**Background**

Small factories load machines and pack parts by hand, in cells where people keep working beside the equipment. They need a six-axis collaborative robot arm that handles medium-weight parts without a fence. It stands on existing pedestals and tables and runs from our existing controller.

**Goals**

- Lift and hold 13 kg anywhere within a 1,200 mm reach, measured from shoulder axis to wrist centre.
- Turn every joint at 100°/s or more.
- Turn the base and the tool at least 300° each way. Fold the elbow at least 120° each way from straight.
- Return to a taught point within 0.05 mm.
- Run 10,000 hours in two-shift work.
- Notice contact with a person and stop. Hold the load if power fails. Let a trapped person be freed without the arm falling.
- Leave 25 mm for a finger wherever links close on each other.
- Let a technician reach any joint's electronics without taking the arm apart.

**Constraints**

- Volume: 200 arms a year. Factory cost aim: €15,000 each, without controller.
- Mass: at most 55 kg including whatever mounts it to a table, so that two people with a hoist can place it.
- Sealing: IP65. No cables outside the arm between base and tool.
- Supply: 48 V DC, 700 W mean, with bus and two stop lines, through one M23 connector at the base.
- Pedestals: six M10 screws on a 190 mm circle.
- Tables: four M8 threads on a 230 mm circle. The table mounting must also accept our larger arms, which use six M10 on a 234 mm circle or six M12 on a 268 mm circle.
- Tool face: ISO 9409-1-50-4-M6, with an eight-pin M12 socket beside it giving 24 V, 1 A.

---

**What 13 kg does to each joint**

The payload weighs 128 N. At 1.2 m it puts 128 × 1.2 = 154 N m on the shoulder. With the tool pointing straight out, the flange lies 143 mm beyond the wrist centre and adds 128 × 0.143 = 18 N m. The arm's own weight adds about 158 N m by estimate, so the shoulder (J2) holds 330 N m at full stretch. The elbow (J3) then holds about 139 N m. The wrist itself needs about 20 N m with the tool head's weight, more with a long gripper. J1 lifts nothing, but its output bearing takes the whole tipping moment.

**Three joint sizes, each used twice**

One size for all six joints would be the cheapest to tool. A shoulder module weighs about 9 kg, so six make 54 kg before any link is added, and the limit is 55 kg. Six different joints would double the patterns and moulds at only 200 arms a year. I take three sizes, 149, 120 and 88 mm across, for J1 and J2, J3 and J4, J5 and J6. Each size then runs at 400 a year, which serves the cost aim.

**A cranked forearm puts the wrist on its roll axis**

The elbow's two joints, plugged together, set the forearm's roll axis 160 mm to the side of the upper arm. The links are 585 and 615 mm. The wrist joints, plugged together, stand 135 mm apart sideways. A straight forearm would carry the tool 135 mm off J4's axis, load J4 with 128 × 0.135 = 17 N m, and leave the last three axes without a common point. So the forearm cranks 135 mm to the side and the wrist brings the tool back. J4, J5 and J6 then meet at one point, which keeps the path calculation simple.

The price is that the crank swings toward the upper arm as J4 rolls. The controller therefore limits J3 by J4's angle. By that limit the fold is 165° at best and 138° at worst.

**Gear, motor and brake around a hollow centre**

Cables must pass through joints that turn up to a full turn each way, so each joint needs a hole on its axis. A geared motor beside the axis would leave that hole free but widen the joint. I use a hat-type strain wave gear on a crossed roller bearing, with a frameless motor on a hollow shaft behind it.

- J1 and J2: size 32 gear. The 3 N m motor gives 3 × 161 × 0.8 = 386 N m.
- J3 and J4: size 25 gear. The 1.6 N m motor gives 1.6 × 121 × 0.8 = 155 N m.
- J5 and J6: size 17 gear. The 0.5 N m motor gives 0.5 × 101 × 0.8 = 40 N m.

The gears' peaks are 480, 215 and 70 N m. Size 32 is rated for a mean of 280 N m, below the 330 N m of full stretch. The next gear, size 40, is 170 mm across and needs a housing of about 177 mm. Mass grows roughly with the cube, (177/149)³ = 1.7, so two such joints would add about 12 kg and break the mass limit. I keep size 32, and the controller holds each joint's cubic mean torque below its rating. For the gears to last it must go lower, to 178, 87 and 31 N m for the three sizes, which isn't in the model yet.

A spring brake sits on each motor shaft. At the shoulder it gives 5 × 161 = 805 N m.

**Feeling a touch, and knowing the angle**

Motor current would be a poor touch sensor behind a gear with friction. Each joint carries a spoked steel torque sensor (42CrMo4) between gear and output flange, with two separate gauge bridges. One encoder ring turns with the motor. The other sits on the cable tube, which turns with the output. One step of 20 bits is 6 µrad, or 0.007 mm at 1,200 mm. Two processors per joint check each other, and either can stop it.

**Plugging the arm together**

An axial bolt flange would need a rim outside the barrel. Instead a spigot on one part enters a socket on the next and is held by radial screws. In the large size, twelve M6 screws at 67 mm radius share the peak: 480 / 0.067 / 12 = 600 N each. A dowel sets the angle. Thin bands cover the screw heads and carry no load.

**Castings, and what they ask for**

Housings, base and both links are sand cast in A356, each on one core, then milled at the joints. Milling a large housing from solid would start from a block of about 149 × 172 × 186 mm, or 13 kg. Pressure dies would not pay at 200 to 400 a year. Casting asks for blends, nominal walls of 3.6 mm or more, and draft on the base. At the forearm's slimmest section, a 76 mm tube with a 3.6 mm wall, J3's peak gives 215,000 / 14,150 = 15 MPa. Sand-cast A356 has a fatigue strength of about 60 MPa in the T6 temper, which the drawing must call for, so strength doesn't govern the wall.

The caps are moulded in PC-ABS, with walls of 2.5 mm at the top and 3.3 mm at the rim. Shafts, plates and flanges inside the joints are turned and milled. Gears, motors, brakes, bearings, seals and encoders are bought.

**Cables that twist inside the joints**

A power cable and a bus cable run from board to board, in seven sections, through steel cable tubes with bores of 23, 18 and 10 mm. A nylon sleeve lines each tube. Rubber bushes and clamps hold both ends of the length that twists. Service loops in the base and tool head let those joints be wired before they close.

**Keeping water out**

O-rings lie at the spigots, lip seals at the turning outputs, and foam gaskets under the caps. The cap screws have nylon patches and go in dry, because liquid thread locker cracks PC-ABS.

**Both ends meet other people's hardware**

The base fits pedestals directly. For tables, a 22 mm aluminium plate carries the three arm patterns and the four table screws. At the tool end, a turned head carries the ISO flange and M12 socket, and lamps on the tool board light an acrylic ring above it.

**Building and servicing it**

Each joint is built as a module on the bench. The modules and links are then plugged together from the base upward, with the harness drawn through at each step. The caps go on last. Four screws open a cap and expose the drive board. Torque sensor and output flange are reamed together and must be replaced as a pair.

**Check against the brief**

- Payload and reach: met with the payload's centre near the flange. 585 + 615 = 1,200 mm, and at full stretch the motors can hold J2's 330 N m and J3's 139 N m for any time. That pose can fill at most 16% of a moving cycle, as J2's 330 N m exceeds the mean of 178 N m at which the gear lasts 10,000 h. If the payload's centre lies more than (155 - 139) / 128 = 0.125 m beyond the flange, J3's motor can hold that pose only for a limited time.
- Speed: met, 120°/s at the slowest joints.
- Turning: met, 360° each way at base and tool. Elbow fold: met, 138° at worst by J4's angle, and still 120° where the base limits it.
- Repeatability: to be tested.
- Life: missed for the gears under the controller's present limits. The shoulder gear lasts 10,000 h at a mean of 178 N m and 2,000 rpm, but 10,000 × (178/280)³ = 2,600 h at its full rating. The elbow gear lasts 10,000 h at 87 N m, and 10,000 × (87/140)³ = 2,400 h at its rating of 140 N m. The controller still allows these ratings. It must hold the three sizes' cubic means to 178, 87 and 31 N m, and the motors' mean speed to 2,000 rpm, about 75°/s at the shoulder. The price is that 13 kg at full stretch can then fill at most (178/330)³ = 16% of a moving cycle, and the controller must refuse heavier ones. Whether that is enough for the cells is an open question to the buyer. The twisting cables, and the lip seals that run at motor speed, need an endurance test.
- Contact stop and freeing a person: to be tested.
- Holding without power: met by calculation, 805 N m against about 330 N m at the shoulder, 363 against 139 at the elbow, and 81 against about 20 at the wrist.
- Finger gap: met at the upper arm, but still missed at the J1 housing and the base. J3's limits by J4's angle leave 25 mm at the upper arm, but alone they would let the forearm come within about 12 mm of the J1 housing, and the wrist reach that housing and the base in deep folds. Near the ends of J2's travel the upper arm would pass the base's foot by less than 25 mm. A finger could be crushed, so the controller must also work out these gaps from all joint angles, and stop the arm before upper arm, forearm or wrist comes within 25 mm of the J1 housing, the base or its plate. That costs some deep folds and the ends of J2's travel, but not the brief's 120°, where the wrist centre is still 600 mm from the shoulder axis. The forearm's roll axis then passes 585 × sin 60° = 507 mm from the shoulder axis. The crank takes up 178 mm of that and the adapter plate's lower rim reaches out 284 mm, which leaves 507 - 178 - 284 = 45 mm. The model doesn't show these further limits: it limits J3 by J4's angle alone. The buyer must also say whether the existing controller can run them all.
- Access to electronics: met for the drive boards, by four screws, and for the encoder readers beneath them. It is missed for the torque sensor's amplifiers, which sit behind the output flange, where only unplugging the joint reaches them. They must move to the drive board.
- Mass: met. The budget is 46.5 kg with plate. A piece-by-piece estimate is nearer 49 kg, still under 55 kg.
- IP65 and 700 W mean: to be tested.
- No outside cables, 48 V supply through M23, pedestal, table and larger-arm patterns, ISO tool face, M12 socket with 24 V, 1 A: met.
- Cost: not costed; quotes must show whether an arm stays within €15,000. Three shared joint sizes, sand castings and rolled bands serve it.

design.py (build123d, millimetres) builds the pieces and their assembly, and ends with product, the parts list, where each made piece names the folder of its shop programs. Part 1 of 3:

FILE: design.py
"""Six-axis collaborative arm for 13 kg at 1,200 mm, built from joint modules in three sizes."""

import math
from dataclasses import dataclass
from functools import cache

from build123d import *


# A size with three figures is for the large (J1, J2), medium (J3, J4) and small (J5, J6) module.
# A module's z runs from the housing's front face back to the cap; its branch points along x.
SIZES = LARGE, MEDIUM, SMALL = 0, 1, 2
SIZE_NAME = ("Large", "Medium", "Small")

# Links
UPPER_ARM = 585  # J2 to J3
FOREARM = 615  # J3 to J5
BASE_TURN = 19  # the base against the arm's plane
TOOL_TURN = 5  # the tool head against the arm's plane
FOREARM_CLOCK = 15  # the forearm's screws against its crank

# The controller's limits for J3 go by J4, as the forearm's crank swings toward the upper arm and the shoulder; they leave 25 mm for a finger at the upper arm.
# Rows: J4 from its nearest whole turn, and how far J3 may fold backward and forward from the straight arm. Negative J4 swaps the two; between rows they change evenly.
ELBOW_BEND, ELBOW_FOLD = 90, 165  # J3 as drawn, and its whole range each way
ELBOW_LIMITS = ((0, 150, 150), (30, ELBOW_FOLD, 138), (90, ELBOW_FOLD, 138), (180, ELBOW_FOLD, ELBOW_FOLD))

# Fits and threads
SLIP = 0.04  # off the diameter of a pilot
PLAY = (0.1, 0.08, 0.06)  # off a spigot or a gear in its housing, as H7/f7
BOND = 0.06  # off the diameter of a bonded seat
CLOSE = 0.02  # off the pilot that centres a motor on its gear, and off the seat of the motor's encoder ring
SNUG = 0.01  # off a journal that slides into a wave generator or a bearing
PRESS = 0.02  # interference of a hardened pin in the piece that keeps it
PIN_PLAY = 0.05  # round a pin in a piece that a pilot centres and the pin only clocks
BEARING_FIT = 0.01  # interference of a thin bearing's inner ring, as k5
TUBE_FIT = (0.04, 0.04, 0.03)  # interference of the cable tube in the sensor's hub
BEARING_BOND = 0.02  # play round a bonded outer ring
LEAD_IN = 0.5
BREAK = 0.3  # off the edges that a hand meets
PITCH = {2: 0.4, 2.5: 0.45, 3: 0.5, 4: 0.7, 5: 0.8, 6: 1, 8: 1.25, 10: 1.5, 12: 1.75}
CLEAR = {2: 2.4, 2.5: 2.9, 3: 3.4, 4: 4.5, 5: 5.5, 6: 6.6, 8: 9, 10: 11}
CAP_HEAD = {2.5: 4.5, 3: 5.5, 4: 7, 5: 8.5, 6: 10, 8: 13, 10: 16}  # ISO 4762
SUNK_HEAD = 2.24  # ISO 10642: head over thread
DRILL_POINT = 118

# Joint housings
OUTER_D = (149, 120, 88)
WALL = (4.5, 4.5, 4)
CENTRE = (90, 65, 58)  # front face to the branch's axis
BRANCH = (92, 75, 62)  # the barrel's axis to the branch's band
BRANCH_STEP = 0.5  # the branch is so much slimmer than the barrel
BLEND = (12, 8, 10)
SEAM_Z = (145, 109, 90)  # where the cap's seam crosses the axis
SEAM_SLOPE = 20
SEAT_RING = (12, 12, 10)  # length of the ring that takes the gear's screws
SEAT_BORE = (118, 93, 67)

# Caps
CAP_TOP = (197, 165, 142)
CAP_TOP_D = (144.5, 114, 84.5)
CAP_WALL, CAP_SKIRT = 2.5, 3.3  # at the top and at the rim
CAP_LEAN, CAP_KNEE = 0.6, 80  # draft beside the seam; radius by which the side turns in toward the top
CAP_GAP = 0.3  # the seam's width
CAP_LIP, LIP_PLAY = 2.5, 0.3  # how far the lip goes into the housing's rebate; its play on the diameter
REBATE_LAND, REBATE_ROUND = 1.8, 1.5
CAP_CROWN = ((0.68, 4), (0.77, -2.5), (0.82, -2.5), (0.865, 0))  # share of the top's radius, rise on the large cap
CAP_ROUNDS = (8, 3.5, 3.5, 3.5)  # at the crown's corners, on the large cap
CAP_RIM = (5.5, 6.5, 5)
CAP_WELL_D, CAP_WELL_DEPTH, CAP_BOSS_D = (8.5, 6.8, 6.8), 3, (11.5, 10, 10)
CAP_DRAFT = 1.5
FOAM_T, FOAM_SET, FOAM_W = 3, 2.2, 2.4  # the cap's gasket: free, squeezed and wide
GASKET_T, GASKET_SET = 1, 0.8  # rubber gaskets, free and squeezed

# Spigot and socket, by which each part plugs into the next
BAND_W = (20, 20, 15)
BAND_T, COLLAR_T = 2, 4
BAND_GAP = 0.3  # between the ends of a band's parts
BAND_M, BAND_EDGE, BAND_PAIR = 2, 5, 7.5  # thread; distance from the edge; angle beside a wrist band's joint
SEAM_GAP = 0.5
SPIGOT_D = (134, 104, 74)
SPIGOT_L = (19, 19, 14.5)
SHOULDER_BORE = (114, 84, 56)
SHOULDER_T = 8
SEAL_CORNER = 2  # the chamfer on a spigot's end, in which an O-ring is squeezed by a fifth
RADIAL_M, RADIAL_L = (6, 5, 4), (12, 12, 10)
RADIAL_N, RADIAL_START = (12, 12, 8), (0, 0, 22.5)
RADIAL_Z = (-12, -11, -8.5)
RADIAL_SINK = 0.5  # the heads lie so far under the band
DOWEL_D, DOWEL_L = (4, 3, 3), 8
DOWEL_PCD, DOWEL_TURN = (123, 94, 65), (15, 15, 0)

# Hat-type strain wave gear on a crossed roller bearing, sizes 32, 25 and 17
GEAR_SIZE, GEAR_RATIO = (32, 25, 17), (160, 120, 100)
GEAR_D, GEAR_PCD = (142, 110, 80), (132, 102, 74)
GEAR_M, GEAR_L, GEAR_N = (5, 4, 3), (45, 35, 30), (12, 12, 12)
SPLINE_Z, SPLINE_W = 6, (18, 14, 11)
SPLINE_D, SPLINE_PCD = (110, 85, 60), (100, 77, 54)
SPLINE_M, SPLINE_L, SPLINE_N = (5, 4, 3), (16, 12, 10), (16, 16, 16)
RACE_D, RACE_BORE, RACE_W, ROLLER = (117, 90, 65), (88, 69, 48), (24, 19, 15), (7, 5, 3.5)
FLEX_BORE, FLEX_WALL = (80, 62, 42), 0.8
FLEX_RIM_BORE, FLEX_RIM_T = (116, 90, 63), (3, 3, 2.5)
CAM_PCD, CAM_M, CAM_L, CAM_PILOT = (41, 34, 25), (4, 3, 2.5), (16, 12, 10), 2
GEAR_GAP = 0.2  # between the gear's moving parts
GEAR_O_RING, O_CORD, O_GROOVE_W, O_GROOVE_DEPTH = (119, 92, 65), 1.5, 2, 1.15
SEAL_W, SEAL_GRIP = 4, 0.3
TUBE_SEAL_D = (34, 28, 19)  # the seal's seat in the wave generator

# Frameless motor, its shaft and bearings
STATOR_D, STATOR_BORE, STACK = (100, 76, 52), (68, 52, 35), (25, 20, 16)
WINDING, STATOR_SLOTS, ROTOR_POLES, AIR_GAP = (6, 5, 4), 18, 16, 0.5
ROTOR_BORE = (48, 37, 25)
MOTOR_D, MOTOR_FLANGE_T = (114, 90, 65), (6, 5, 4.5)
MOTOR_WALL, MOTOR_RIM = 3, 11  # round the stator; length of the rim that takes the rear plate's screws
MOTOR_PILOT, MOTOR_PILOT_W = (1, 1, 0.8), 2  # height and width of the ring that enters the flexspline's rim
MOTOR_DOWEL, MOTOR_DOWEL_HOLE = (3, 8), 3.3  # it only clocks the motor in its housing
FRONT_BEARING = ((50, 65), (40, 52), (30, 42))
REAR_BEARING = ((40, 52), (30, 42), (20, 32))
BEARING_W, ABUT = 7, 3  # ABUT: how far a shoulder covers a ring, on the diameter
# The front bearing takes the gear's thrust, up to 300 N either way: each of its rings lies between a shoulder and a snap ring. The rear one floats on the wave spring.
BEARING_LIP, SNAP_W, SNAP_T, SNAP_GAP = 1.5, 2.3, 1.5, 10  # the housing's shoulder; a snap ring's section, and the angle between its ends
SNAP_DEPTH, SNAP_PLAY = 0.6, 0.1  # its groove, which is so much wider toward the bearing
SHAFT_BORE, SHAFT_FLAT = (32, 24, 15), 0.8
SPRING_T = 1
REAR_PLATE_D, REAR_PLATE_T, REAR_PILOT = (138, 108, 77), (5, 4, 4), 1.5
REAR_SCREW_TURNS = (60, 120, 240, 290)  # uneven, so that the plate fits one way only
NOTCH_W, NOTCH_ROUND = 16, 3.5  # a harness plug passes

# Brake, encoders and drive board
BRAKE_D, BRAKE_PCD, BRAKE_L, BRAKE_THREAD = (88, 74, 56), (80, 66, 47), (23, 13, 13), 7
BRAKE_FLANGE, BRAKE_DISC, BRAKE_ARMATURE, BRAKE_GAP, BRAKE_SLIDE = 1.5, 3, 2, 0.15, 0.06
SKIRT_D, SKIRT_T, PLATE_FOOT = (112, 86, 61), 2, 2  # the encoder plate is a hat that stands over the brake
FLOOR_T, FLOOR_LIP = 4.5, 1  # its top, and the lip behind the cable tube's bearing
PLATE_DOWEL, PLATE_DOWEL_TURNS = (3, 6), (90, 260)
LEAD_HOLE, BRAKE_SLOT = 10, (5, 11.5)  # a reader's plug passes the hole; the slot, wide and high, comes down over the brake's lead
TUBE_BEARING, TUBE_BEARING_W = ((25, 32), (20, 27), (12, 18)), 4  # 6705, 6704 and 6701
RING_D, RING_T, RING_HUB, RING_WALL, RING_SCREW = (52, 42, 30), 3, 4, 4.5, (2.5, 4)
READER_GAP, READER_TURNS = 0.5, (110, 290)
READER_DEEP, READER_WIDE, READER_HEAD, READER_FOOT, READER_SCREWS = 10, 20, 8, 3, 14
READER_SETBACK = 4.5  # of its foot and stem behind the sensing head, so that only the head comes near a rim
READER_PIN, READER_PINS = 2, 6  # diameter and distance of its two locating pins
POST_PCD, LOWER_POST, UPPER_POST = (130, 100, 69), (45, 35, 35), (25, 18, 10)
FOOT_STUD, BOARD_STUD = 4, 6  # of a post that stands in metal, and of one that clamps a board or a plate
BOARD_T, BOARD_HOLE, BOARD_BORE = 1.6, 3.2, (28, 24, 19)
GUARD_WALL, GUARD_HEAD, GUARD_BARB = 0.8, 1.2, 0.3  # the snap bush that covers the edge of the board's bore
BRIDGE_R, GAP_PAD, GAP_PAD_T = (42, 27.5, 21.5), ((10, 36), (10, 36), (6, 26)), 2.5  # the 1 mm transistors press the pad to 2

# Torque sensor, output flange and cable tube
SENSOR_T, SENSOR_LIP, SENSOR_PILOT = (8, 7, 5), 2, 1.5
HUB_D, HUB_PCD, HUB_M, HUB_L, HUB_N = (66, 50, 35), (50, 38, 26), (6, 5, 4), (16, 12, 10), (8, 8, 6)
HUB_PIN = ((6, 12), (5, 10), (4, 8))  # between every other pair of screws; they carry the peak torque without friction
WINDOW_PCD, WINDOW_W, WINDOW_SPAN = (77, 59, 41.5), (9, 7, 5), 50
WEB_FRONT, FLANGE_RECESS_D = (-17.5, -12.5, -9), (94, 70, 48)
SENSOR_RELIEF, SHEAR_WEB = 0.5, 0.8
TUBE_D, TUBE_WALL = (26, 22, 13), (1.5, 2, 1.5)
GAUGE, GAUGE_FOIL, GAUGE_HOLE, GAUGE_TURN, SLEEVE_T = (3, 6, 1.5), 0.3, 5, 180, 0.4

# Cables and plugs
POWER_D, BUS_D, MOTOR_LEAD_D, SIGNAL_D = (5, 5, 3.5), 4, (4.5, 3.5, 2.5), 1.5  # POWER_D: two cores of 2.5 or 1 mm2
BEND = 3.4  # a cable's bend radius over its diameter
HARNESS_PITCH = (5, 5, 4.2)
LEAD_R = (64, 49.5, 35)  # where leads run up beside the motor
HARNESS_PLUG, MOTOR_PLUG, SIGNAL_PLUG, GAUGE_PLUG = (14, 7.4, 16), (16, 5.5, 14), (8, 4.2, 6), (5.2, 3.4, 5)  # wide, thick, long as mated
WRIST_PLUG, TWIN_W = (9.4, 7.4, 16), 4  # it takes two plugs so wide, which pass the wrist's sleeve one after the other
PLUG_FOOT = 1.6  # lifts a drive board's angled plugs, and their cables clear of the board's edges
POWER_LEGS = {
    "Harness plug": ((0, 5), (0, 0.6)), "Angled harness plug": ((12, 5), (12, 0.6)), "Angled joint plug": ((12, 5), (12, 0.6)),
    "Angled wrist plug": ((13.6, 2.4), (9.2, 2.4)), "Motor plug": ((0, -4), (0, 0), (0, 4))}
LEG_HOLE = 1.8
TOP_PLUG_R, TOP_PLUG_TURN = (21, 19, 17.5), 90  # where the tube's plug begins, on top of the board
BOARD_NOTCH = 12  # how far the notch for the branch's cables reaches in from LEAD_R
BRAKE_LEAD_TURN = 157
BUSH_L, BUSH_HEAD, CLAMP_L, CLAMP_GAP = 6, 1, 3, 0.5  # harness and gauge lead are held at both ends of the length that twists
GAUGE_LEAD_R, GAUGE_PLUG_R, GAUGE_CLAMP_W = (4, 4, 3), (21, 20, 19), 6
GAUGE_ARCH = 3  # before its clamp; it gives the lead 3.8 mm of slack, of which a full turn takes 2.1 at most
BASE_LOOP_R, TOOL_LOOP_R = 26, 14  # service loops, by which J1 and the tool head are held off while they are wired
CABLE_GRIP = 0.3  # the holes in bush, clamp and grommet are so much smaller than their cables
TIE_W, TIE_T, TIE_HEAD, TIE_HOLE = 2.5, 1, (4.7, 5, 3.5), 3.4

# Upper arm: height, share of the offset to the elbow, diameter
ARM_ROWS = ((0, 0, 149), (35, 0, 149), (75, 0.06, 146.5), (130, 0.25, 139), (190, 0.52, 130), (250, 0.79, 123.5), (305, 0.96, 120.5), (340, 1, 120), (378, 1, 120))
ARM_WALL, FOREARM_WALL, ARM_END_WALL, ARM_RAMP = 4.2, 3.6, (14, 12.5, 11), 24

# Forearm, seen from above: front x and y, back x and y, half height, squareness
FOREARM_ROWS = (
    (85, -60, 85, 60, 60, 0), (125, -60, 115, 60, 60, 0), (165, -60, 142, 60, 60, 0), (190, -56, 156, 61, 56, 0.02),
    (212, -43, 166, 64, 49, 0.05), (227, -23, 174, 70, 44, 0.08), (242, 14, 184, 81, 41, 0.11), (258, 54, 199, 110, 39.5, 0.11),
    (271, 84, 220, 146, 38.5, 0.11), (282, 95, 254, 169, 38, 0.11), (304, 97, 298, 173, 38, 0.11), (345, 96, 345, 174, 39, 0.1),
    (440, 93.5, 440, 176.5, 41.5, 0.05), (500, 92, 500, 178, 43, 0.01), (538, 91, 538, 179, 44, 0))

# Base and adapter plate
PLATE_D, PLATE_T, PLATE_EDGE = 328, 22, 1
PLATE_PATTERNS = ((234, 10), (268, 12))  # circle and thread, for larger arms
TABLE_PCD, TABLE_M, TABLE_L, TABLE_TURN, TABLE_WELL = 230, 8, 25, -15, (15, 9)
FOOT_D, FOOT_H, CONE_TOP, BASE_H = 214, 15, 88, 120
FOOT_PCD, FOOT_M, FOOT_N, FOOT_TURN, FOOT_SEAT = 190, 10, 6, 30, (20.5, 1.6)
FOOT_DOWEL_D, FOOT_DOWEL_L, FOOT_DOWEL_TURNS = 6, 12, (0, 120)
FOOT_SLOT = (2, FOOT_DOWEL_D + CLOSE, FOOT_DOWEL_L / 2 + 0.5)  # for the second dowel: between its centres, wide and deep
POCKET_W, POCKET_DRAFT, POCKET_FLARE, POCKET_ROUND = 26, 4, 12, 3
BASE_WALL, BASE_FLOOR, BASE_MOUTH, BASE_DRAFT = 6, 12, 130, 1.5
COVER_D, COVER_T, COVER_PCD, COVER_RECESS = 151, 3, 141, (152, 4)
BASE_BOARD_D, BASE_BOARD_PCD, BASE_POST = 100, 88, 12
PAD_R, PAD_W, PAD_H = 111, 43, 44
TRUNK_Z, TRUNK_BORE, TRUNK_FLANGE, TRUNK_SCREWS = 23, 20, (40, 3), 32  # M23 angled receptacle
TRUNK_OUT, TRUNK_D, TRUNK_NOSE, TRUNK_M, TRUNK_PLUG_L = 24, 25, 26, 23, 72
TRUNK_CABLE_D, TRUNK_RUN = 12, ((-135, 146, 23), (-217, 146, 23), (-217, 88, 23), (-180, 8, -15))  # its corners, from the plug to the table's opening

# Tool head, from the J6 housing's front face
TOOL_BAND_Z, TOOL_BAND_W = -2.75, 12
LIGHT_TOP, LIGHT_H, LIGHT_BORE = -20, 10, 82
HEAD_END, HEAD_END_D, HEAD_ROUND = -79, 86, 5
HEAD_BORE, HEAD_FLOOR, HEAD_PILOT = 62, -68.5, 2
HEAD_WINDOWS = {0: 42, 90: 42, 180: 36, 270: 42}  # turn and width
HEAD_KEY, HEAD_KEY_TURNS = (3, 8), (145, 215)  # pins beside the narrow window, which clock the head and back up its screws' grip
HEAD_PCD, HEAD_M, HEAD_L, HEAD_WELL = 74, 5, 45, (9, 8)
HOLLOW_PCD, HOLLOW_D, HOLLOW_DEPTH, HOLLOW_STEP = 73, 8, 30, 17  # holes that lighten the head's wall
FLANGE_FACE, FLANGE_T = -85, 12
FLANGE_THREAD, FLANGE_KEY, FLANGE_KEY_TURNS = 7.5, (4, 8), (90, 270)  # depth of the tool's threads; pins in the back
FLANGE_D, FLANGE_PCD, FLANGE_M, FLANGE_RECESS, FLANGE_PIN = 63, 50, 6, (31.5, 6), 6  # ISO 9409-1-50-4-M6
TOOL_SOCKET_Z, TOOL_SOCKET_R, TOOL_SOCKET_SEAT, TOOL_SOCKET_M, TOOL_SOCKET_OUT = -62, 41, 20, 12, 13  # M12 x 1
TOOL_SOCKET_RIBS, TOOL_SOCKET_BORE = (7, 9, 11), 8.3  # its nose is the male face of IEC 61076-2-101, M12 x 1, A-coded
TOOL_BOARD_D, TOOL_POST, TOOL_PLUG_R, TOOL_LOOP_TURN, TOOL_LEAD_R = 79, 40, 5.5, 40, 16


def each(rule):
    return tuple(rule(s) for s in SIZES)


# Stations along a module
SPLINE_END = each(lambda s: SPLINE_Z + SPLINE_W[s])
RACE_Z = each(lambda s: SPLINE_END[s] + 2)
FLEX_RIM_Z = each(lambda s: RACE_Z[s] + RACE_W[s])
MOTOR_Z = each(lambda s: FLEX_RIM_Z[s] + FLEX_RIM_T[s])
SEAT_Z = each(lambda s: MOTOR_Z[s] + MOTOR_FLANGE_T[s])
SNAP_Z = each(lambda s: MOTOR_Z[s] + SEAL_W + 0.5)
FRONT_BEARING_Z = each(lambda s: SNAP_Z[s] + SNAP_T)
STACK_Z = each(lambda s: FRONT_BEARING_Z[s] + BEARING_W + BEARING_LIP + 1 + WINDING[s])
REAR_BEARING_Z = each(lambda s: STACK_Z[s] + STACK[s] + WINDING[s] + 1.5)
BRAKE_Z = each(lambda s: REAR_BEARING_Z[s] + BEARING_W + 4)
MOTOR_END = each(lambda s: BRAKE_Z[s] - REAR_PLATE_T[s])
BRAKE_END = each(lambda s: BRAKE_Z[s] + BRAKE_L[s])
PLATE_BORE_Z = each(lambda s: MOTOR_END[s] - 3)  # from here back the housing is bored, for the rear plate and the encoder plate
RING_L = RING_HUB + RING_T
MOTOR_RING_Z = each(lambda s: BRAKE_END[s] + 0.5)
OUTPUT_RING_Z = each(lambda s: MOTOR_RING_Z[s] + RING_L + 1)  # both rings go on hub first: this one's hub keeps the magnetised rims apart
TUBE_BEARING_Z = each(lambda s: OUTPUT_RING_Z[s] + RING_L + 0.5)
TUBE_END = each(lambda s: TUBE_BEARING_Z[s] + TUBE_BEARING_W)
FLOOR_TOP = each(lambda s: TUBE_END[s] + FLOOR_LIP)
FLOOR_Z = each(lambda s: FLOOR_TOP[s] - FLOOR_T)
LEAD_Z = each(lambda s: OUTPUT_RING_Z[s] + RING_T / 2)  # where the readers' leads pass the skirt
READER_MIDDLE = (READER_SETBACK + READER_DEEP) / 2  # from the sensing face to the screws and pins
BOARD_Z = each(lambda s: BRAKE_Z[s] + PLATE_FOOT + LOWER_POST[s])
POST_TOP = each(lambda s: BOARD_Z[s] + BOARD_T + UPPER_POST[s])
CAM_Z = each(lambda s: SPLINE_Z + 1 + CAM_M[s])
SHAFT_Z = each(lambda s: SPLINE_END[s] - CAM_PILOT)
SENSOR_Z = each(lambda s: SPLINE_Z - SENSOR_T[s])
WEB_REAR = each(lambda s: SENSOR_Z[s] - SPLINE_M[s] - 1)
HUB_Z = each(lambda s: WEB_REAR[s] - SENSOR_PILOT)
POCKET_DEPTH = each(lambda s: (SENSOR_T[s] - SENSOR_RELIEF - SHEAR_WEB) / 2)
MOTOR_LEAD_Z = each(lambda s: STACK_Z[s] + STACK[s] + WINDING[s] / 2)
PLUG_AXIS_Z = each(lambda s: BOARD_Z[s] + BOARD_T + PLUG_FOOT + HARNESS_PLUG[1] / 2)
INNER_D = each(lambda s: OUTER_D[s] - 2 * WALL[s])
NECK_D = each(lambda s: OUTER_D[s] - 2 * BAND_T)
REBATE_D = each(lambda s: OUTER_D[s] - 2 * REBATE_LAND)
BRANCH_PLUG_R = each(lambda s: LEAD_R[s] - BEND * POWER_D[s] - 1)
MOUTH = each(lambda s: BRANCH[s] + BAND_W[s])  # the barrel's axis to the front face of what plugs in
OFFSET = each(lambda s: MOUTH[s] + CENTRE[s])  # between the barrels' middles of two joints plugged together
ARM_LENGTH = UPPER_ARM - MOUTH[LARGE] - MOUTH[MEDIUM]
ARM_SHIFT = OFFSET[MEDIUM] - OFFSET[LARGE]
LIGHT_END = LIGHT_TOP - LIGHT_H
TOOL_BOARD_Z = HEAD_FLOOR + TOOL_POST
COVER_Z = COVER_RECESS[1] - GASKET_SET - COVER_T
BASE_BOARD_Z = COVER_Z + COVER_T + BASE_POST

X, Y, Z = Vector(1, 0, 0), Vector(0, 1, 0), Vector(0, 0, 1)
UP = (Align.CENTER, Align.CENTER, Align.MIN)
DOWN = (Align.CENTER, Align.CENTER, Align.MAX)


def frame(origin, z_dir, x_dir):
    return Location(Plane(origin, x_dir=x_dir, z_dir=z_dir))


def tan(degrees):
    return math.tan(math.radians(degrees))


# Sockets and spigots, each in the coordinates of the piece that carries it
BRANCH_SOCKET = each(lambda s: frame((MOUTH[s], 0, CENTRE[s]), X, Z))
SEAM = each(lambda s: Pos(0, 0, SEAM_Z[s]) * Rot(0, -SEAM_SLOPE, 0))
BASE_SOCKET = Pos(0, 0, BASE_H) * Rot(0, 0, 90)
TRUNK_SEAT = frame((-PAD_R, 0, TRUNK_Z), -X, -Y)
ARM_FOOT = frame((0, 0, 0), Z, Y)
ARM_HEAD = frame((0, ARM_SHIFT, ARM_LENGTH), -Z, Y)
FOREARM_ROOT = frame((CENTRE[MEDIUM], 0, 0), -X, Y) * Rot(0, 0, -FOREARM_CLOCK)
FOREARM_TIP = frame((FOREARM - MOUTH[SMALL], OFFSET[SMALL], 0), -X, Y)
TOOL_SOCKET = frame((-TOOL_SOCKET_R, 0, TOOL_SOCKET_Z), -X, Y)


# ---------------------------------------------------------------- sketches and holes


def section(*corners):
    """Half section of a round piece as (radius, z), from corners (diameter, z) or (diameter, z, chamfer)."""
    points, out = [Vector(c[0] / 2, c[1]) for c in corners], []
    for k, corner in enumerate(corners):
        here, neighbours = points[k], (points[k - 1], points[(k + 1) % len(points)])
        out += [here + (p - here).normalized() * corner[2] for p in neighbours] if len(corner) == 3 else [here]
    return [(round(p.X, 4), round(p.Y, 4)) for p in out]


def ring_section(bore, outer, z0, z1, edge=0):
    return section(*((d, z, edge) if edge else (d, z) for d, z in ((bore, z0), (outer, z0), (outer, z1), (bore, z1))))


def profile(points, rounds=()):
    """The sketch of a half section; rounds: (corner, radius)."""
    with BuildSketch(Plane.XZ) as sketch:
        Polygon(*points, align=None)
        for corner, radius in rounds:
            fillet(sketch.vertices().sort_by_distance(Vector(*corner))[0], radius)
    return sketch.sketch


def turned(points):
    with BuildPart() as piece:
        revolve(profile(points), Axis.Z)
    return piece.part


def spaced(count, start=0):
    return [start + k * 360 / count for k in range(count)]


def on_face(pcd, turns, z, looks=1):
    """Places on a bolt circle; their z points out of the face, which looks along +z or -z."""
    return [Rot(0, 0, turn) * frame((pcd / 2, 0, z), Z * looks, X) for turn in turns]


def on_rim(d, turns, z):
    return [Rot(0, 0, turn) * frame((d / 2, 0, z), X, Z) for turn in turns]


@dataclass
class Holes:
    """A pattern of like holes. kind: "drill", "tap" or "ream"; sink: a countersink's diameter; well: a counterbore's diameter and depth."""

    name: str
    places: list
    kind: str
    d: float
    depth: float
    blind: bool = False
    sink: float = 0
    well: tuple = ()
    fine_pitch: float = 0

    @property
    def pitch(self):
        return self.fine_pitch or PITCH[self.d]

    @property
    def drill_d(self):
        return round(self.d - self.pitch, 2) if self.kind == "tap" else round(self.d - 0.2, 1) if self.kind == "ream" else self.d

    @property
    def drill_depth(self):
        return self.depth + (2 * self.pitch if self.kind == "tap" else 1.0 * (self.kind == "ream"))

    def moved(self, place):
        return Holes(**{**vars(self), "places": [place * p for p in self.places]})

    def cutter(self):
        wide = self.well[0] if self.well else self.d
        mouth = [(self.sink + 2, 1), (wide, (wide - self.sink) / 2)] if self.sink else [(wide, 1)]
        if self.well:
            mouth += [(wide, -self.well[1]), (self.d, -self.well[1])]
        end = [(0, -self.depth)]
        if self.blind:
            point = self.drill_depth + self.drill_d / 2 / tan(DRILL_POINT / 2)
            end = [(self.drill_d, -self.depth), (self.drill_d, -self.drill_depth), (0, -point)]
        return turned(section((0, 1), *mouth, (self.d, -self.depth), *end))


def drill(patterns):
    for holes in patterns:
        cutter = holes.cutter()
        with Locations(*holes.places):
            add(cutter, mode=Mode.SUBTRACT)


def even(rows, count):
    """Rows at even steps, on curves that pass through the given ones and never overshoot them."""
    steps = [max(abs(v - u) for u, v in zip(a, b)) for a, b in zip(rows, rows[1:])]
    rates = [[(v - u) / h for u, v in zip(a, b)] for a, b, h in zip(rows, rows[1:], steps)]
    slopes = [rates[0], *([2 * p * q / (p + q) if p * q > 0 else 0 for p, q in zip(a, b)] for a, b in zip(rates, rates[1:])), rates[-1]]
    out = []
    for i in range(count):
        run, k = i * sum(steps) / (count - 1), 0
        while k < len(steps) - 1 and run > steps[k]:
            run, k = run - steps[k], k + 1
        t, h = run / steps[k], steps[k]
        weights = ((1 + 2 * t) * (1 - t) ** 2, t * t * (3 - 2 * t), t * (1 - t) ** 2 * h, t * t * (t - 1) * h)
        out.append([sum(w * v for w, v in zip(weights, four)) for four in zip(rows[k], rows[k + 1], slopes[k], slopes[k + 1])])
    return out


# ---------------------------------------------------------------- spigot and socket


def radial_turns(s):
    return spaced(RADIAL_N[s], RADIAL_START[s])


def band_screws(s, d, joints=(90, 270)):
    """Places of a band's screws on the diameter d: wrist bands have one on each side of each joint."""
    if s == SMALL:
        return on_rim(d, [joint + side * BAND_PAIR for joint in joints for side in (-1, 1)], RADIAL_Z[s])
    return on_rim(d, spaced(4, 45), BAND_EDGE - BAND_W[s])


def socket_holes(s, joints=(90, 270)):
    m, through = RADIAL_M[s], (NECK_D[s] - SPIGOT_D[s]) / 2 + 0.5
    return [
        Holes("radial screws", on_rim(NECK_D[s], radial_turns(s), RADIAL_Z[s]), "drill", CLEAR[m], through, sink=SUNK_HEAD * m + 2 * RADIAL_SINK),
        Holes("band screws", band_screws(s, NECK_D[s], joints), "tap", BAND_M, through),
        Holes("clocking dowel", on_face(DOWEL_PCD[s], [DOWEL_TURN[s]], -SPIGOT_L[s]), "ream", DOWEL_D[s] + PIN_PLAY, DOWEL_L / 2 + 0.5, blind=True),
    ]


def spigot_holes(s):
    reach = RADIAL_L[s] + RADIAL_SINK - (NECK_D[s] - SPIGOT_D[s]) / 2 + 1.5 * PITCH[RADIAL_M[s]]
    return [
        Holes("radial screws", on_rim(SPIGOT_D[s], radial_turns(s), RADIAL_Z[s]), "tap", RADIAL_M[s], reach, blind=True),
        Holes("clocking dowel", on_face(DOWEL_PCD[s], [DOWEL_TURN[s]], -SPIGOT_L[s], -1), "ream", DOWEL_D[s], DOWEL_L / 2, blind=True),
    ]


def neck(s):
    """The socket's outside, which the band covers."""
    return turned(section((0, -SEAM_GAP), (NECK_D[s], -SEAM_GAP, 0.3), (NECK_D[s], -BAND_W[s]), (0, -BAND_W[s])))


def socket_bore(s):
    mouth = [(0, 1), (SPIGOT_D[s] + 2 * LEAD_IN, 1), (SPIGOT_D[s] + 2 * LEAD_IN, -SEAM_GAP), (SPIGOT_D[s], -SEAM_GAP - LEAD_IN)]
    return turned(section(*mouth, (SPIGOT_D[s], -SPIGOT_L[s]), (0, -SPIGOT_L[s])))


def shoulder_room(s, wide, end):
    """The cored way through a socket's shoulder, which opens out behind it to the diameter wide."""
    back = -SPIGOT_L[s] - SHOULDER_T
    ramp = back - (wide - SHOULDER_BORE[s]) / 2
    return turned(section((0, 0), (SHOULDER_BORE[s], 0), (SHOULDER_BORE[s], back), (wide, ramp), (wide, end), (0, end)))


def spigot(s):
    return turned(section((0, 0), (SPIGOT_D[s] - PLAY[s], 0), (SPIGOT_D[s] - PLAY[s], -SPIGOT_L[s], SEAL_CORNER), (0, -SPIGOT_L[s])))


def spigot_bore(s):
    return SPIGOT_D[s] - 2 * ARM_END_WALL[s]


def band_arc(s, span, joints):
    """Where a band's part begins, and its angle."""
    trim = math.degrees(BAND_GAP / NECK_D[s])
    return joints[0] - span + trim, span - 2 * trim


def band_part(s, thick, top, wide, span, joints):
    """A band's or collar's part that lies about +x or from +x on, between two of its joints."""
    start, angle = band_arc(s, span, joints)
    with BuildPart() as part:
        revolve(Rot(0, 0, start) * profile(ring_section(NECK_D[s], NECK_D[s] + 2 * thick, top - wide, top)), Axis.Z, angle)
        drill(band_holes(s, thick, span, joints))
    return part.part


def band_holes(s, thick, span, joints):
    places = [p for p in band_screws(s, NECK_D[s] + 2 * thick, joints) if p.position.X > 0 and (span == 180 or p.position.Y > 0)]
    return [Holes("screws", places, "drill", CLEAR[BAND_M], thick + 0.5, sink=SUNK_HEAD * BAND_M + 0.2)]


def band_sizes(s):
    return s, COLLAR_T if s == SMALL else BAND_T, -SEAM_GAP, BAND_W[s] - SEAM_GAP - 0.3, 180, (90, 270)


WRIST_BAND = SMALL, BAND_T, *band_sizes(SMALL)[2:]
TOOL_BAND = SMALL, BAND_T, TOOL_BAND_Z, TOOL_BAND_W, 90, (90, 180, 270, 0)


@cache
def make_band(s):
    """Half of a steel band; on the small module, of the painted collar."""
    return band_part(*band_sizes(s))


@cache
def make_wrist_band():
    return band_part(*WRIST_BAND)


@cache
def make_tool_band():
    return band_part(*TOOL_BAND)


# ---------------------------------------------------------------- joint housing and cap


@cache
def housing_skin(s, run_on=30):
    """Barrel and branch with their blend, longer than the housing at all three ends."""
    with BuildPart() as tee:
        with Locations(Pos(0, 0, -run_on) * Rot(0, 0, 180)):
            Cylinder(OUTER_D[s] / 2, CAP_TOP[s] + 2 * run_on, align=UP)
        with Locations(frame((0, 0, CENTRE[s]), X, Z)):
            Cylinder(OUTER_D[s] / 2 - BRANCH_STEP, MOUTH[s] + run_on, align=UP)
        fillet(tee.edges().filter_by(GeomType.CIRCLE, reverse=True).filter_by(GeomType.LINE, reverse=True), BLEND[s])
    return tee.part


@cache
def housing_room(s, stock=0):
    """The hollow behind the gear's seat and in the branch; the core leaves stock on the bore round the plates."""
    inner, ring_end = INNER_D[s], SEAT_Z[s] + SEAT_RING[s]
    step = [(inner, PLATE_BORE_Z[s]), (inner - 2 * stock, PLATE_BORE_Z[s] + stock)] if stock else []
    with BuildPart() as room:
        add(BRANCH_SOCKET[s] * shoulder_room(s, inner - 4 * BRANCH_STEP, -MOUTH[s]))
        Cylinder(OUTER_D[s] / 2, ring_end + 1, align=UP, mode=Mode.SUBTRACT)  # the barrel stays whole round the gear
        with Locations(Rot(0, 0, 180)):
            add(turned(section((0, ring_end), (inner - 2, ring_end), (inner, ring_end + 1), *step, (inner - 2 * stock, CAP_TOP[s]), (0, CAP_TOP[s]))))
    return room.part


def housing_bore(s):
    """Seats of the lip seal and the gear, as steps of (diameter, depth)."""
    return (GEAR_D[s] + 1, SEAL_W), (GEAR_D[s], SEAT_Z[s]), (SEAT_BORE[s], SEAT_Z[s] + SEAT_RING[s] + 0.5)


def gear_turns(s):
    return spaced(GEAR_N[s], 180 / GEAR_N[s])


def motor_dowel(s, z):
    return on_face(GEAR_PCD[s], [0], z, -1)


def housing_holes(s):
    gear = Holes("gear screws", on_face(GEAR_PCD[s], gear_turns(s), SEAT_Z[s], -1), "tap", GEAR_M[s], SEAT_RING[s] + 1)
    motor = Holes("motor's dowel", motor_dowel(s, SEAT_Z[s]), "drill", MOTOR_DOWEL_HOLE, MOTOR_DOWEL[1] / 2 + 1, blind=True)
    return [gear, motor, *(h.moved(BRANCH_SOCKET[s]) for h in socket_holes(s))]


def rebate_floor(s):
    return Plane(SEAM[s]).offset(-CAP_LIP - FOAM_SET)


def cap_rebate(s):
    """The step inside the seam, which holds the gasket and centres the cap's lip."""
    with BuildPart() as rebate:
        Cylinder(REBATE_D[s] / 2, CAP_TOP[s], rotation=(0, 0, 180), align=UP)
        split(bisect_by=rebate_floor(s))
        fillet(rebate.edges().filter_by(GeomType.ELLIPSE), REBATE_ROUND)
    return rebate.part


@cache
def make_housing(s):
    with BuildPart() as housing:
        add(housing_skin(s))
        split(bisect_by=Plane.XY)
        split(bisect_by=Plane(SEAM[s]), keep=Keep.BOTTOM)
        split(bisect_by=Plane.YZ.offset(BRANCH[s]), keep=Keep.BOTTOM)
        add(BRANCH_SOCKET[s] * neck(s))
        add(housing_room(s), mode=Mode.SUBTRACT)
        add(BRANCH_SOCKET[s] * socket_bore(s), mode=Mode.SUBTRACT)
        add(cap_rebate(s), mode=Mode.SUBTRACT)
        for d, depth in housing_bore(s):
            Cylinder(d / 2, depth, align=UP, mode=Mode.SUBTRACT)
        Cone(GEAR_D[s] / 2 + 0.5 + LEAD_IN, GEAR_D[s] / 2 + 0.5, LEAD_IN, align=UP, mode=Mode.SUBTRACT)
        drill(housing_holes(s))
    return housing.part


def cap_body(s, wall=0.0):
    """The cap's outside, or a body that lies so far inside its top, from below the seam."""
    k, top_r, top = CAP_TOP_D[s] / CAP_TOP_D[LARGE], CAP_TOP_D[s] / 2, CAP_TOP[s] - wall
    low, high = (SEAM_Z[s] + side * OUTER_D[s] / 2 * tan(SEAM_SLOPE) for side in (-1, 1))
    knee, foot = ((OUTER_D[s] / 2 - wall * CAP_SKIRT / CAP_WALL - (z - low) * tan(CAP_LEAN), z) for z in (high + 2, low - 20))
    crown = [(share * top_r, top + rise * k) for share, rise in CAP_CROWN] + [(top_r - wall, top), knee]
    rounds = [r * k for r in CAP_ROUNDS] + [CAP_RIM[s] - wall, CAP_KNEE]
    with BuildPart() as body:
        revolve(profile([(0, crown[0][1]), *crown, foot, (0, foot[1])], zip(crown, rounds)), Axis.Z)
    return body.part


def post_places(s, z):
    return on_face(POST_PCD[s], spaced(4, 45), z)


def cap_bosses(s):
    with BuildPart() as bosses:
        with BuildSketch(Plane.XY.offset(POST_TOP[s])):
            with PolarLocations(POST_PCD[s] / 2 + CAP_BOSS_D[s] / 2, 4, 45):
                SlotCenterToCenter(CAP_BOSS_D[s], CAP_BOSS_D[s])
        extrude(amount=CAP_TOP[s] - POST_TOP[s], taper=-CAP_DRAFT)
        add(cap_body(s, CAP_WALL / 2), mode=Mode.INTERSECT)
    return bosses.part


def cap_wells(s):
    rise, floor = 2 * CAP_WELL_DEPTH, POST_TOP[s] - CAP_TOP[s] + CAP_WELL_DEPTH
    hole = [(CLEAR[3] + 0.1, 0), (CLEAR[3], floor), (0, floor)]
    well = turned(section((0, rise), (CAP_WELL_D[s] + 2 * rise * tan(CAP_DRAFT), rise), (CAP_WELL_D[s], 0), *hole))
    return [place * well for place in post_places(s, CAP_TOP[s] - CAP_WELL_DEPTH)]


def cap_rim(s):
    return Plane(SEAM[s]).offset(CAP_GAP)


def cap_lip(s):
    """The plug below the rim, of which the cap's hollow leaves a thin ring."""
    with BuildPart() as lip:
        Cylinder((REBATE_D[s] - LIP_PLAY) / 2, CAP_TOP[s], align=UP)
        split(bisect_by=Plane(SEAM[s]).offset(-CAP_LIP))
        chamfer(lip.edges().filter_by(GeomType.ELLIPSE), 0.3)
        split(bisect_by=cap_rim(s), keep=Keep.BOTTOM)
    return lip.part


@cache
def make_cap(s):
    with BuildPart() as cap:
        add(cap_body(s))
        split(bisect_by=cap_rim(s))
        add(cap_lip(s))
        add(cap_body(s, CAP_WALL), mode=Mode.SUBTRACT)
        add(cap_bosses(s))
        add(cap_wells(s), mode=Mode.SUBTRACT)
    return cap.part


def gasket_ovals(s):
    """Half axes of the gasket's edges; it is cut square from the sheet, and lies aslant in the rebate."""
    stretch, outer = 1 / math.cos(math.radians(SEAM_SLOPE)), REBATE_D[s] / 2 - 0.1
    return (outer * stretch - FOAM_SET / 2 * tan(SEAM_SLOPE), outer), ((outer - FOAM_W) * stretch, outer - FOAM_W)


def gasket_place(s):
    return SEAM[s] * Pos(-(CAP_LIP + FOAM_SET / 2) * tan(SEAM_SLOPE), 0, -CAP_LIP - FOAM_SET)


@cache
def make_cap_gasket(s):
    with BuildPart() as gasket:
        with BuildSketch():
            for axes, mode in zip(gasket_ovals(s), (Mode.ADD, Mode.SUBTRACT)):
                Ellipse(*axes, mode=mode)
        extrude(amount=FOAM_T)
    return gasket.part


# ---------------------------------------------------------------- upper arm and forearm


def outline(middle, across, up, square=0, count=24):
    """A link's section by its two half axes: an oval, which square fills out toward its corners."""
    turns = [2 * math.pi * k / count for k in range(count)]
    points = [middle + (across * math.cos(t) + up * math.sin(t)) * (1 + square * math.sin(2 * t) ** 2) for t in turns]
    return Wire([Edge.make_spline(points, periodic=True, parameters=list(range(count + 1)))])


def arm_loft(wall, z0, z1):
    rows = [row for row in even(ARM_ROWS, 22) if z0 + 8 < row[0] < z1 - 8]
    rows = [(z0, 0, ARM_ROWS[0][2]), *rows, (z1, 1, ARM_ROWS[-1][2])]
    return Solid.make_loft([outline(Vector(0, share * ARM_SHIFT, z), Y * (d / 2 - wall), X * (wall - d / 2)) for z, share, d in rows])

def spigot_room(s, wide):
    """The cored way through a spigot, which opens out behind it to the diameter wide."""
    end, bore = -SPIGOT_L[s] - 1.5, spigot_bore(s)
    return turned(section((0, end), (bore, end), (bore, 3), (wide, ARM_RAMP), (0, ARM_RAMP)))


@cache
def upper_arm_skin():
    return arm_loft(0, 0, ARM_LENGTH)


@cache
def upper_arm_room():
    with BuildPart() as room:
        add(arm_loft(ARM_WALL, ARM_RAMP, ARM_LENGTH - ARM_RAMP))
        for s, end in ((LARGE, ARM_FOOT), (MEDIUM, ARM_HEAD)):
            add(end * spigot_room(s, ARM_ROWS[-s][2] - 2 * ARM_WALL - 0.4))
    return room.part


def upper_arm_holes(s):
    return [h.moved((ARM_FOOT, ARM_HEAD)[s]) for h in spigot_holes(s)]


@cache
def make_upper_arm():
    with BuildPart() as arm:
        add(upper_arm_skin())
        add([ARM_FOOT * spigot(LARGE), ARM_HEAD * spigot(MEDIUM)])
        add(upper_arm_room(), mode=Mode.SUBTRACT)
        drill(upper_arm_holes(LARGE) + upper_arm_holes(MEDIUM))
    return arm.part


def forearm_section(front, back, high, square):
    return outline((front + back) / 2, (back - front) / 2, Z * high, square)


def forearm_rows(wall=0):
    """Front point, back point, half height and squareness of each section, so far inside the skin."""
    rows, out = [(Vector(r[0], r[1]), Vector(r[2], r[3]), r[4], r[5]) for r in even(FOREARM_ROWS, 36)], []
    for k, (front, back, high, square) in enumerate(rows):
        before, after = rows[max(k - 1, 0)], rows[min(k + 1, len(rows) - 1)]
        inward = [Z.cross(after[i] - before[i]).normalized() for i in (0, 1)]
        slope = (after[2] - before[2]) / ((after[0] + after[1] - before[0] - before[1]).length / 2)
        out.append((front + inward[0] * wall, back - inward[1] * wall, high - wall * math.hypot(1, slope), square))
    return out


@cache
def forearm_skin():
    return Solid.make_loft([forearm_section(*row) for row in forearm_rows()])


@cache
def forearm_room():
    """The room narrows to the socket's shoulder at the root, and to the spigot's bore at the tip."""
    root, tip = FOREARM_ROWS[0][0], FOREARM_ROWS[-1][0]
    rows = forearm_rows(FOREARM_WALL)
    sections = [forearm_section(*row) for row in rows[2:-2]]
    ends = [(root + SHOULDER_T - 1, 0, SHOULDER_BORE[MEDIUM] / 2), (tip - 3, OFFSET[SMALL], spigot_bore(SMALL) / 2)]
    first, last = (forearm_section(Vector(x, y - r), Vector(x, y + r), r, 0) for x, y, r in ends)
    with BuildPart() as room:
        add(Solid.make_loft(sections[1:]))
        add([Solid.make_loft([first, *sections[:2]], ruled=True), Solid.make_loft([sections[-1], last])])
        extrude(Face(first), amount=SHOULDER_T + BAND_W[MEDIUM] - 2, dir=-X)
        extrude(Face(last), amount=SPIGOT_L[SMALL] + 4.5, dir=X)
    return room.part


def forearm_holes(s):
    if s == MEDIUM:
        return [h.moved(FOREARM_ROOT) for h in socket_holes(s)]
    return [h.moved(FOREARM_TIP) for h in spigot_holes(s)]


@cache
def make_forearm():
    with BuildPart() as forearm:
        add(forearm_skin())
        add([FOREARM_ROOT * neck(MEDIUM), FOREARM_TIP * spigot(SMALL)])
        add(forearm_room(), mode=Mode.SUBTRACT)
        add(FOREARM_ROOT * socket_bore(MEDIUM), mode=Mode.SUBTRACT)
        drill(forearm_holes(MEDIUM) + forearm_holes(SMALL))
    return forearm.part


# ---------------------------------------------------------------- base


def foot_turns():
    return spaced(FOOT_N, FOOT_TURN)


def base_pockets(grow, floor):
    """The six scallops round the foot screws, or bodies so much larger."""
    sections = []
    for z in (floor, BASE_H):
        r, flare = POCKET_W / 2 + grow + (z - FOOT_H) * tan(POCKET_DRAFT), math.radians(POCKET_FLARE)
        root = Vector(FOOT_PCD / 2 - r * math.sin(flare), r * math.cos(flare), z)
        lip = root + Vector(math.cos(flare), math.sin(flare)) * POCKET_W
        other = [Vector(p.X, -p.Y, z) for p in (lip, root)]
        with BuildLine() as wall:
            ThreePointArc(other[1], (FOOT_PCD / 2 - r, 0, z), root)
            Polyline(root, lip, *other)
        sections.append(wall.wire())
    pocket = Solid.make_loft(sections, ruled=True)
    return [Rot(0, 0, turn) * pocket for turn in foot_turns()]


def base_pad(reach):
    """The pad for the trunk socket, with draft on its flanks."""
    sections = []
    for x, high in ((-reach, PAD_H), (-OUTER_D[LARGE] / 2, PAD_H + 6)):
        foot, top = PAD_W / 2 + PAD_H * tan(BASE_DRAFT), PAD_W / 2 + (PAD_H - high) * tan(BASE_DRAFT)
        sections.append(Wire.make_polygon([(x, -foot, 0), (x, foot, 0), (x, top, high), (x, -top, high)]))
    return Solid.make_loft(sections, ruled=True)


@cache
def base_skin():
    rim, top = FOOT_D - 2 * FOOT_H * tan(BASE_DRAFT), BASE_H - BAND_W[LARGE]
    points = section((0, 0), (FOOT_D, 0), (rim, FOOT_H), (OUTER_D[LARGE] + 1, CONE_TOP), (OUTER_D[LARGE], top), (0, top))
    with BuildPart() as base:
        revolve(profile(points, ((points[2], 3), (points[3], 3))), Axis.Z)
        add(base_pockets(0, FOOT_H + FOOT_SEAT[1]), mode=Mode.SUBTRACT)
        fillet(base.edges().filter_by(GeomType.CIRCLE, reverse=True).filter_by(GeomType.LINE, reverse=True), POCKET_ROUND)
        add(base_pad(PAD_R))
    return base.part


@cache
def base_room():
    shoulder = BASE_H - SPIGOT_L[LARGE] - SHOULDER_T
    lean = (FOOT_D - OUTER_D[LARGE]) / (CONE_TOP - FOOT_H)
    wide, knee = FOOT_D - 2 * BASE_WALL - 3, CONE_TOP - 10
    points = section((0, 0), (BASE_MOUTH, 0), (BASE_MOUTH, BASE_FLOOR), (wide, BASE_FLOOR + 1), (wide, FOOT_H + 1), (wide - lean * (knee - FOOT_H - 1), knee),
                     (SHOULDER_BORE[LARGE], shoulder), (SHOULDER_BORE[LARGE], BASE_H), (0, BASE_H))
    with BuildPart() as room:
        revolve(profile(points), Axis.Z)
        add(base_pockets(BASE_WALL - 1, 0), mode=Mode.SUBTRACT)
    return room.part


def trunk_screws(z=0):
    return [TRUNK_SEAT * p for p in on_face(TRUNK_SCREWS * math.sqrt(2), spaced(4, 45), z)]


def base_underside_holes():
    return [
        Holes("first dowel", on_face(FOOT_PCD, FOOT_DOWEL_TURNS[:1], 0, -1), "ream", FOOT_DOWEL_D, FOOT_DOWEL_L / 2 + 0.5, blind=True),
        Holes("cover screws", on_face(COVER_PCD, spaced(6), COVER_RECESS[1], -1), "tap", 3, 5, blind=True),
    ]


def foot_slot():
    """The second dowel's slot points at the first dowel, so that any base goes on any plate."""
    first, second = (p.position for p in on_face(FOOT_PCD, FOOT_DOWEL_TURNS, 0))
    return frame(second, -Z, first - second)


def base_foot_holes():
    return [Holes("foot screws", on_face(FOOT_PCD, foot_turns(), FOOT_H + FOOT_SEAT[1]), "drill", CLEAR[FOOT_M], FOOT_H + FOOT_SEAT[1], well=FOOT_SEAT)]


def base_pad_holes():
    return [Holes("trunk bore", [TRUNK_SEAT], "drill", TRUNK_BORE, 26), Holes("trunk socket screws", trunk_screws(), "tap", 3, 6, blind=True)]


def base_socket_holes():
    return [h.moved(BASE_SOCKET) for h in socket_holes(LARGE)]


@cache
def make_base():
    with BuildPart() as base:
        add(base_skin())
        add(BASE_SOCKET * neck(LARGE))
        add(base_room(), mode=Mode.SUBTRACT)
        add(BASE_SOCKET * socket_bore(LARGE), mode=Mode.SUBTRACT)
        Cylinder(COVER_RECESS[0] / 2, COVER_RECESS[1], align=UP, mode=Mode.SUBTRACT)
        with BuildSketch(Plane(foot_slot())):
            SlotCenterToCenter(*FOOT_SLOT[:2])
        extrude(amount=-FOOT_SLOT[2], mode=Mode.SUBTRACT)
        drill(base_underside_holes() + base_foot_holes() + base_pad_holes() + base_socket_holes())
    return base.part


def plate_holes():
    return [
        Holes("table screws", on_face(TABLE_PCD, spaced(4, TABLE_TURN), PLATE_T), "drill", CLEAR[TABLE_M], PLATE_T, sink=TABLE_WELL[0] + 2 * BREAK, well=TABLE_WELL),
        Holes("foot screws", on_face(FOOT_PCD, foot_turns(), PLATE_T), "tap", FOOT_M, PLATE_T),
        *(Holes(f"{pcd} circle", on_face(pcd, foot_turns(), PLATE_T), "tap", m, PLATE_T, sink=m + 2 * BREAK) for pcd, m in PLATE_PATTERNS),
        Holes("foot dowels", on_face(FOOT_PCD, FOOT_DOWEL_TURNS, PLATE_T), "ream", FOOT_DOWEL_D, FOOT_DOWEL_L / 2, blind=True),
    ]


@cache
def make_adapter_plate():
    with BuildPart() as plate:
        Cylinder(PLATE_D / 2, PLATE_T, align=UP)
        chamfer(plate.edges().sort_by(Axis.Z)[-1], PLATE_EDGE)
        chamfer(plate.edges().sort_by(Axis.Z)[0], BREAK)
        drill(plate_holes())
    return plate.part


def cover_holes():
    return [
        Holes("cover screws", on_face(COVER_PCD, spaced(6), 0, -1), "drill", CLEAR[3], COVER_T, sink=SUNK_HEAD * 3),
        Holes("standoff screws", on_face(BASE_BOARD_PCD, spaced(4, 45), 0, -1), "drill", CLEAR[3], COVER_T, sink=SUNK_HEAD * 3),
    ]


@cache
def make_base_cover():
    with BuildPart() as cover:
        Cylinder(COVER_D / 2, COVER_T, align=UP)
        drill(cover_holes())
    return cover.part


def power_legs(plugs):
    """Where the plugs' power contacts go through their board."""
    return [tuple((place * Pos(leg)).position)[:2] for piece, place in plugs for leg in POWER_LEGS.get(piece, ())]


def pierced_disc(d, bore, thick, pcd, turns, hole, plugs=()):
    with BuildPart() as disc:
        with BuildSketch():
            Circle(d / 2)
            if bore:
                Circle(bore / 2, mode=Mode.SUBTRACT)
            with Locations(*on_face(pcd, turns, 0)):
                Circle(hole / 2, mode=Mode.SUBTRACT)
            if plugs:
                with Locations(*power_legs(plugs)):
                    Circle(LEG_HOLE / 2, mode=Mode.SUBTRACT)
        extrude(amount=thick)
    return disc.part


@cache
def make_base_gasket():
    return pierced_disc(COVER_D, BASE_MOUTH, GASKET_T, COVER_PCD, spaced(6), CLEAR[3])


@cache
def make_base_board():
    return pierced_disc(BASE_BOARD_D, 0, BOARD_T, BASE_BOARD_PCD, spaced(4, 45), BOARD_HOLE, BASE_PLUGS.values())


# ---------------------------------------------------------------- made pieces of a drive


def motor_housing_section(s):
    outer, bearing = GEAR_D[s] - PLAY[s], FRONT_BEARING[s][1]
    seat, shoulder = bearing + BEARING_BOND, FRONT_BEARING_Z[s] + BEARING_W
    wall_end, pilot, nose = shoulder + BEARING_LIP, FLEX_RIM_BORE[s] - CLOSE, MOTOR_Z[s] - MOTOR_PILOT[s]
    return section(
        (seat, MOTOR_Z[s], LEAD_IN), (FLEX_RIM_BORE[s] - 2 * MOTOR_PILOT_W, MOTOR_Z[s]), (FLEX_RIM_BORE[s] - 2 * MOTOR_PILOT_W, nose), (pilot, nose, 0.3), (pilot, MOTOR_Z[s]),
        (outer, MOTOR_Z[s], 0.3), (outer, SEAT_Z[s], LEAD_IN), (MOTOR_D[s], SEAT_Z[s]), (MOTOR_D[s], MOTOR_END[s], LEAD_IN),
        (STATOR_D[s], MOTOR_END[s], LEAD_IN), (STATOR_D[s], STACK_Z[s]), (STATOR_D[s] - 2, STACK_Z[s]), (STATOR_D[s] - 2, wall_end),
        (bearing - ABUT, wall_end, 0.3), (bearing - ABUT, shoulder), (seat, shoulder))


def snap_groove(s, in_bore):
    """Diameter, start and end of the groove before the front bearing, in the housing or on the shaft."""
    return FRONT_BEARING[s][in_bore] + (2 if in_bore else -2) * SNAP_DEPTH, SNAP_Z[s], FRONT_BEARING_Z[s] + SNAP_PLAY


def snap_section(s, in_bore, end):
    d, start, _ = snap_groove(s, in_bore)
    return ring_section(*sorted((d, d + (-2 if in_bore else 2) * SNAP_W)), start, end)


def rear_screws(s, z):
    return on_face((MOTOR_D[s] + STATOR_D[s]) / 2, REAR_SCREW_TURNS, z)


def motor_housing_holes(s):
    return [
        Holes("gear screws", on_face(GEAR_PCD[s], gear_turns(s), MOTOR_Z[s], -1), "drill", CLEAR[GEAR_M[s]], MOTOR_FLANGE_T[s]),
        Holes("clocking dowel", motor_dowel(s, MOTOR_Z[s]), "ream", MOTOR_DOWEL[0], MOTOR_FLANGE_T[s]),
        Holes("rear plate screws", rear_screws(s, MOTOR_END[s]), "tap", 3, 7.5, blind=True),
    ]


def lead_slot(s):
    """Width and floor of the slot for the motor's lead."""
    return MOTOR_LEAD_D[s] + 3.5, MOTOR_LEAD_Z[s] - MOTOR_LEAD_D[s] / 2 - 0.5


def motor_waist(s):
    """Diameter, start and end of the thin wall round the stator."""
    return STATOR_D[s] + 2 * MOTOR_WALL, SEAT_Z[s] + 1, MOTOR_END[s] - MOTOR_RIM


@cache
def make_motor_housing(s):
    wide, floor = lead_slot(s)
    groove, (waist, *ends) = GEAR_O_RING[s] + O_CORD, motor_waist(s)
    with BuildPart() as housing:
        revolve(profile(motor_housing_section(s)), Axis.Z)
        revolve(profile(ring_section(waist, GEAR_D[s], *ends)), Axis.Z, mode=Mode.SUBTRACT)
        revolve(profile(ring_section(groove - O_GROOVE_W, groove + O_GROOVE_W, MOTOR_Z[s], MOTOR_Z[s] + O_GROOVE_DEPTH)), Axis.Z, mode=Mode.SUBTRACT)
        revolve(profile(snap_section(s, True, snap_groove(s, True)[2])), Axis.Z, mode=Mode.SUBTRACT)
        with Locations((-MOTOR_D[s] / 2, 0, floor)):
            Box(MOTOR_D[s] / 2, wide, MOTOR_END[s], align=UP, mode=Mode.SUBTRACT)
        drill(motor_housing_holes(s))
    return housing.part


def brake_seat(s):
    return REAR_BEARING[s][0] - 1


def ring_bore(s):
    return brake_seat(s) - 1


def motor_shaft_section(s):
    front, rear, seat = FRONT_BEARING[s][0], REAR_BEARING[s][0], ROTOR_BORE[s] - BOND
    collar, end = FRONT_BEARING_Z[s] + BEARING_W, MOTOR_RING_Z[s] + RING_L
    rotor_end, ring_seat = STACK_Z[s] + STACK[s] + 1, ring_bore(s) - CLOSE
    return section(
        (SHAFT_BORE[s], SHAFT_Z[s], 0.3), (front - SNUG, SHAFT_Z[s], LEAD_IN), (front - SNUG, FRONT_BEARING_Z[s] - 1), (front + BEARING_FIT, FRONT_BEARING_Z[s] - 0.5), (front + BEARING_FIT, collar),
        (front + ABUT, collar, 0.3), (front + ABUT, STACK_Z[s], 0.3), (seat, STACK_Z[s]), (seat, rotor_end, LEAD_IN), (rear + ABUT, rotor_end), (rear + ABUT, REAR_BEARING_Z[s], 0.3),
        (rear + BEARING_FIT, REAR_BEARING_Z[s]), (rear + BEARING_FIT, REAR_BEARING_Z[s] + BEARING_W + 0.5), (brake_seat(s), REAR_BEARING_Z[s] + BEARING_W + 1.5),
        (brake_seat(s), MOTOR_RING_Z[s]), (ring_seat, MOTOR_RING_Z[s]), (ring_seat, end, 0.3), (SHAFT_BORE[s], end, 0.3))


def shaft_flats(s):
    """Their distance from the axis, and where they begin: 1 mm before the brake's hub, which floats on them."""
    return brake_seat(s) / 2 - SHAFT_FLAT, BRAKE_Z[s] - 1


def cam_screws(s, z):
    return on_face(CAM_PCD[s], spaced(4), z, -1)


def motor_shaft_holes(s):
    reach = CAM_Z[s] + CAM_L[s] - SHAFT_Z[s] + 1.5 * PITCH[CAM_M[s]]
    return [Holes("wave generator screws", cam_screws(s, SHAFT_Z[s]), "tap", CAM_M[s], reach, blind=True)]


@cache
def make_motor_shaft(s):
    flat, start = shaft_flats(s)
    with BuildPart() as shaft:
        revolve(profile(motor_shaft_section(s)), Axis.Z)
        revolve(profile(snap_section(s, False, snap_groove(s, False)[2])), Axis.Z, mode=Mode.SUBTRACT)
        with Locations((0, 0, start)):
            with PolarLocations(flat, 2):
                Box(5, brake_seat(s), MOTOR_RING_Z[s], align=(Align.MIN, Align.CENTER, Align.MIN), mode=Mode.SUBTRACT)
        drill(motor_shaft_holes(s))
    return shaft.part


def rear_plate_section(s):
    bearing, floor = REAR_BEARING[s][1], REAR_BEARING_Z[s] + BEARING_W + SPRING_T
    pilot, step = STATOR_D[s] - SLIP, MOTOR_END[s] - REAR_PILOT
    return section(
        (bearing, REAR_BEARING_Z[s], LEAD_IN), (bearing + 8, REAR_BEARING_Z[s], LEAD_IN), (bearing + 8, step), (pilot, step, LEAD_IN), (pilot, MOTOR_END[s]),
        (REAR_PLATE_D[s], MOTOR_END[s], 0.3), (REAR_PLATE_D[s], BRAKE_Z[s], 0.3), (bearing - 5, BRAKE_Z[s], 0.3), (bearing - 5, floor), (bearing, floor))


def brake_screws(s, z):
    return on_face(BRAKE_PCD[s], spaced(4, 45), z)
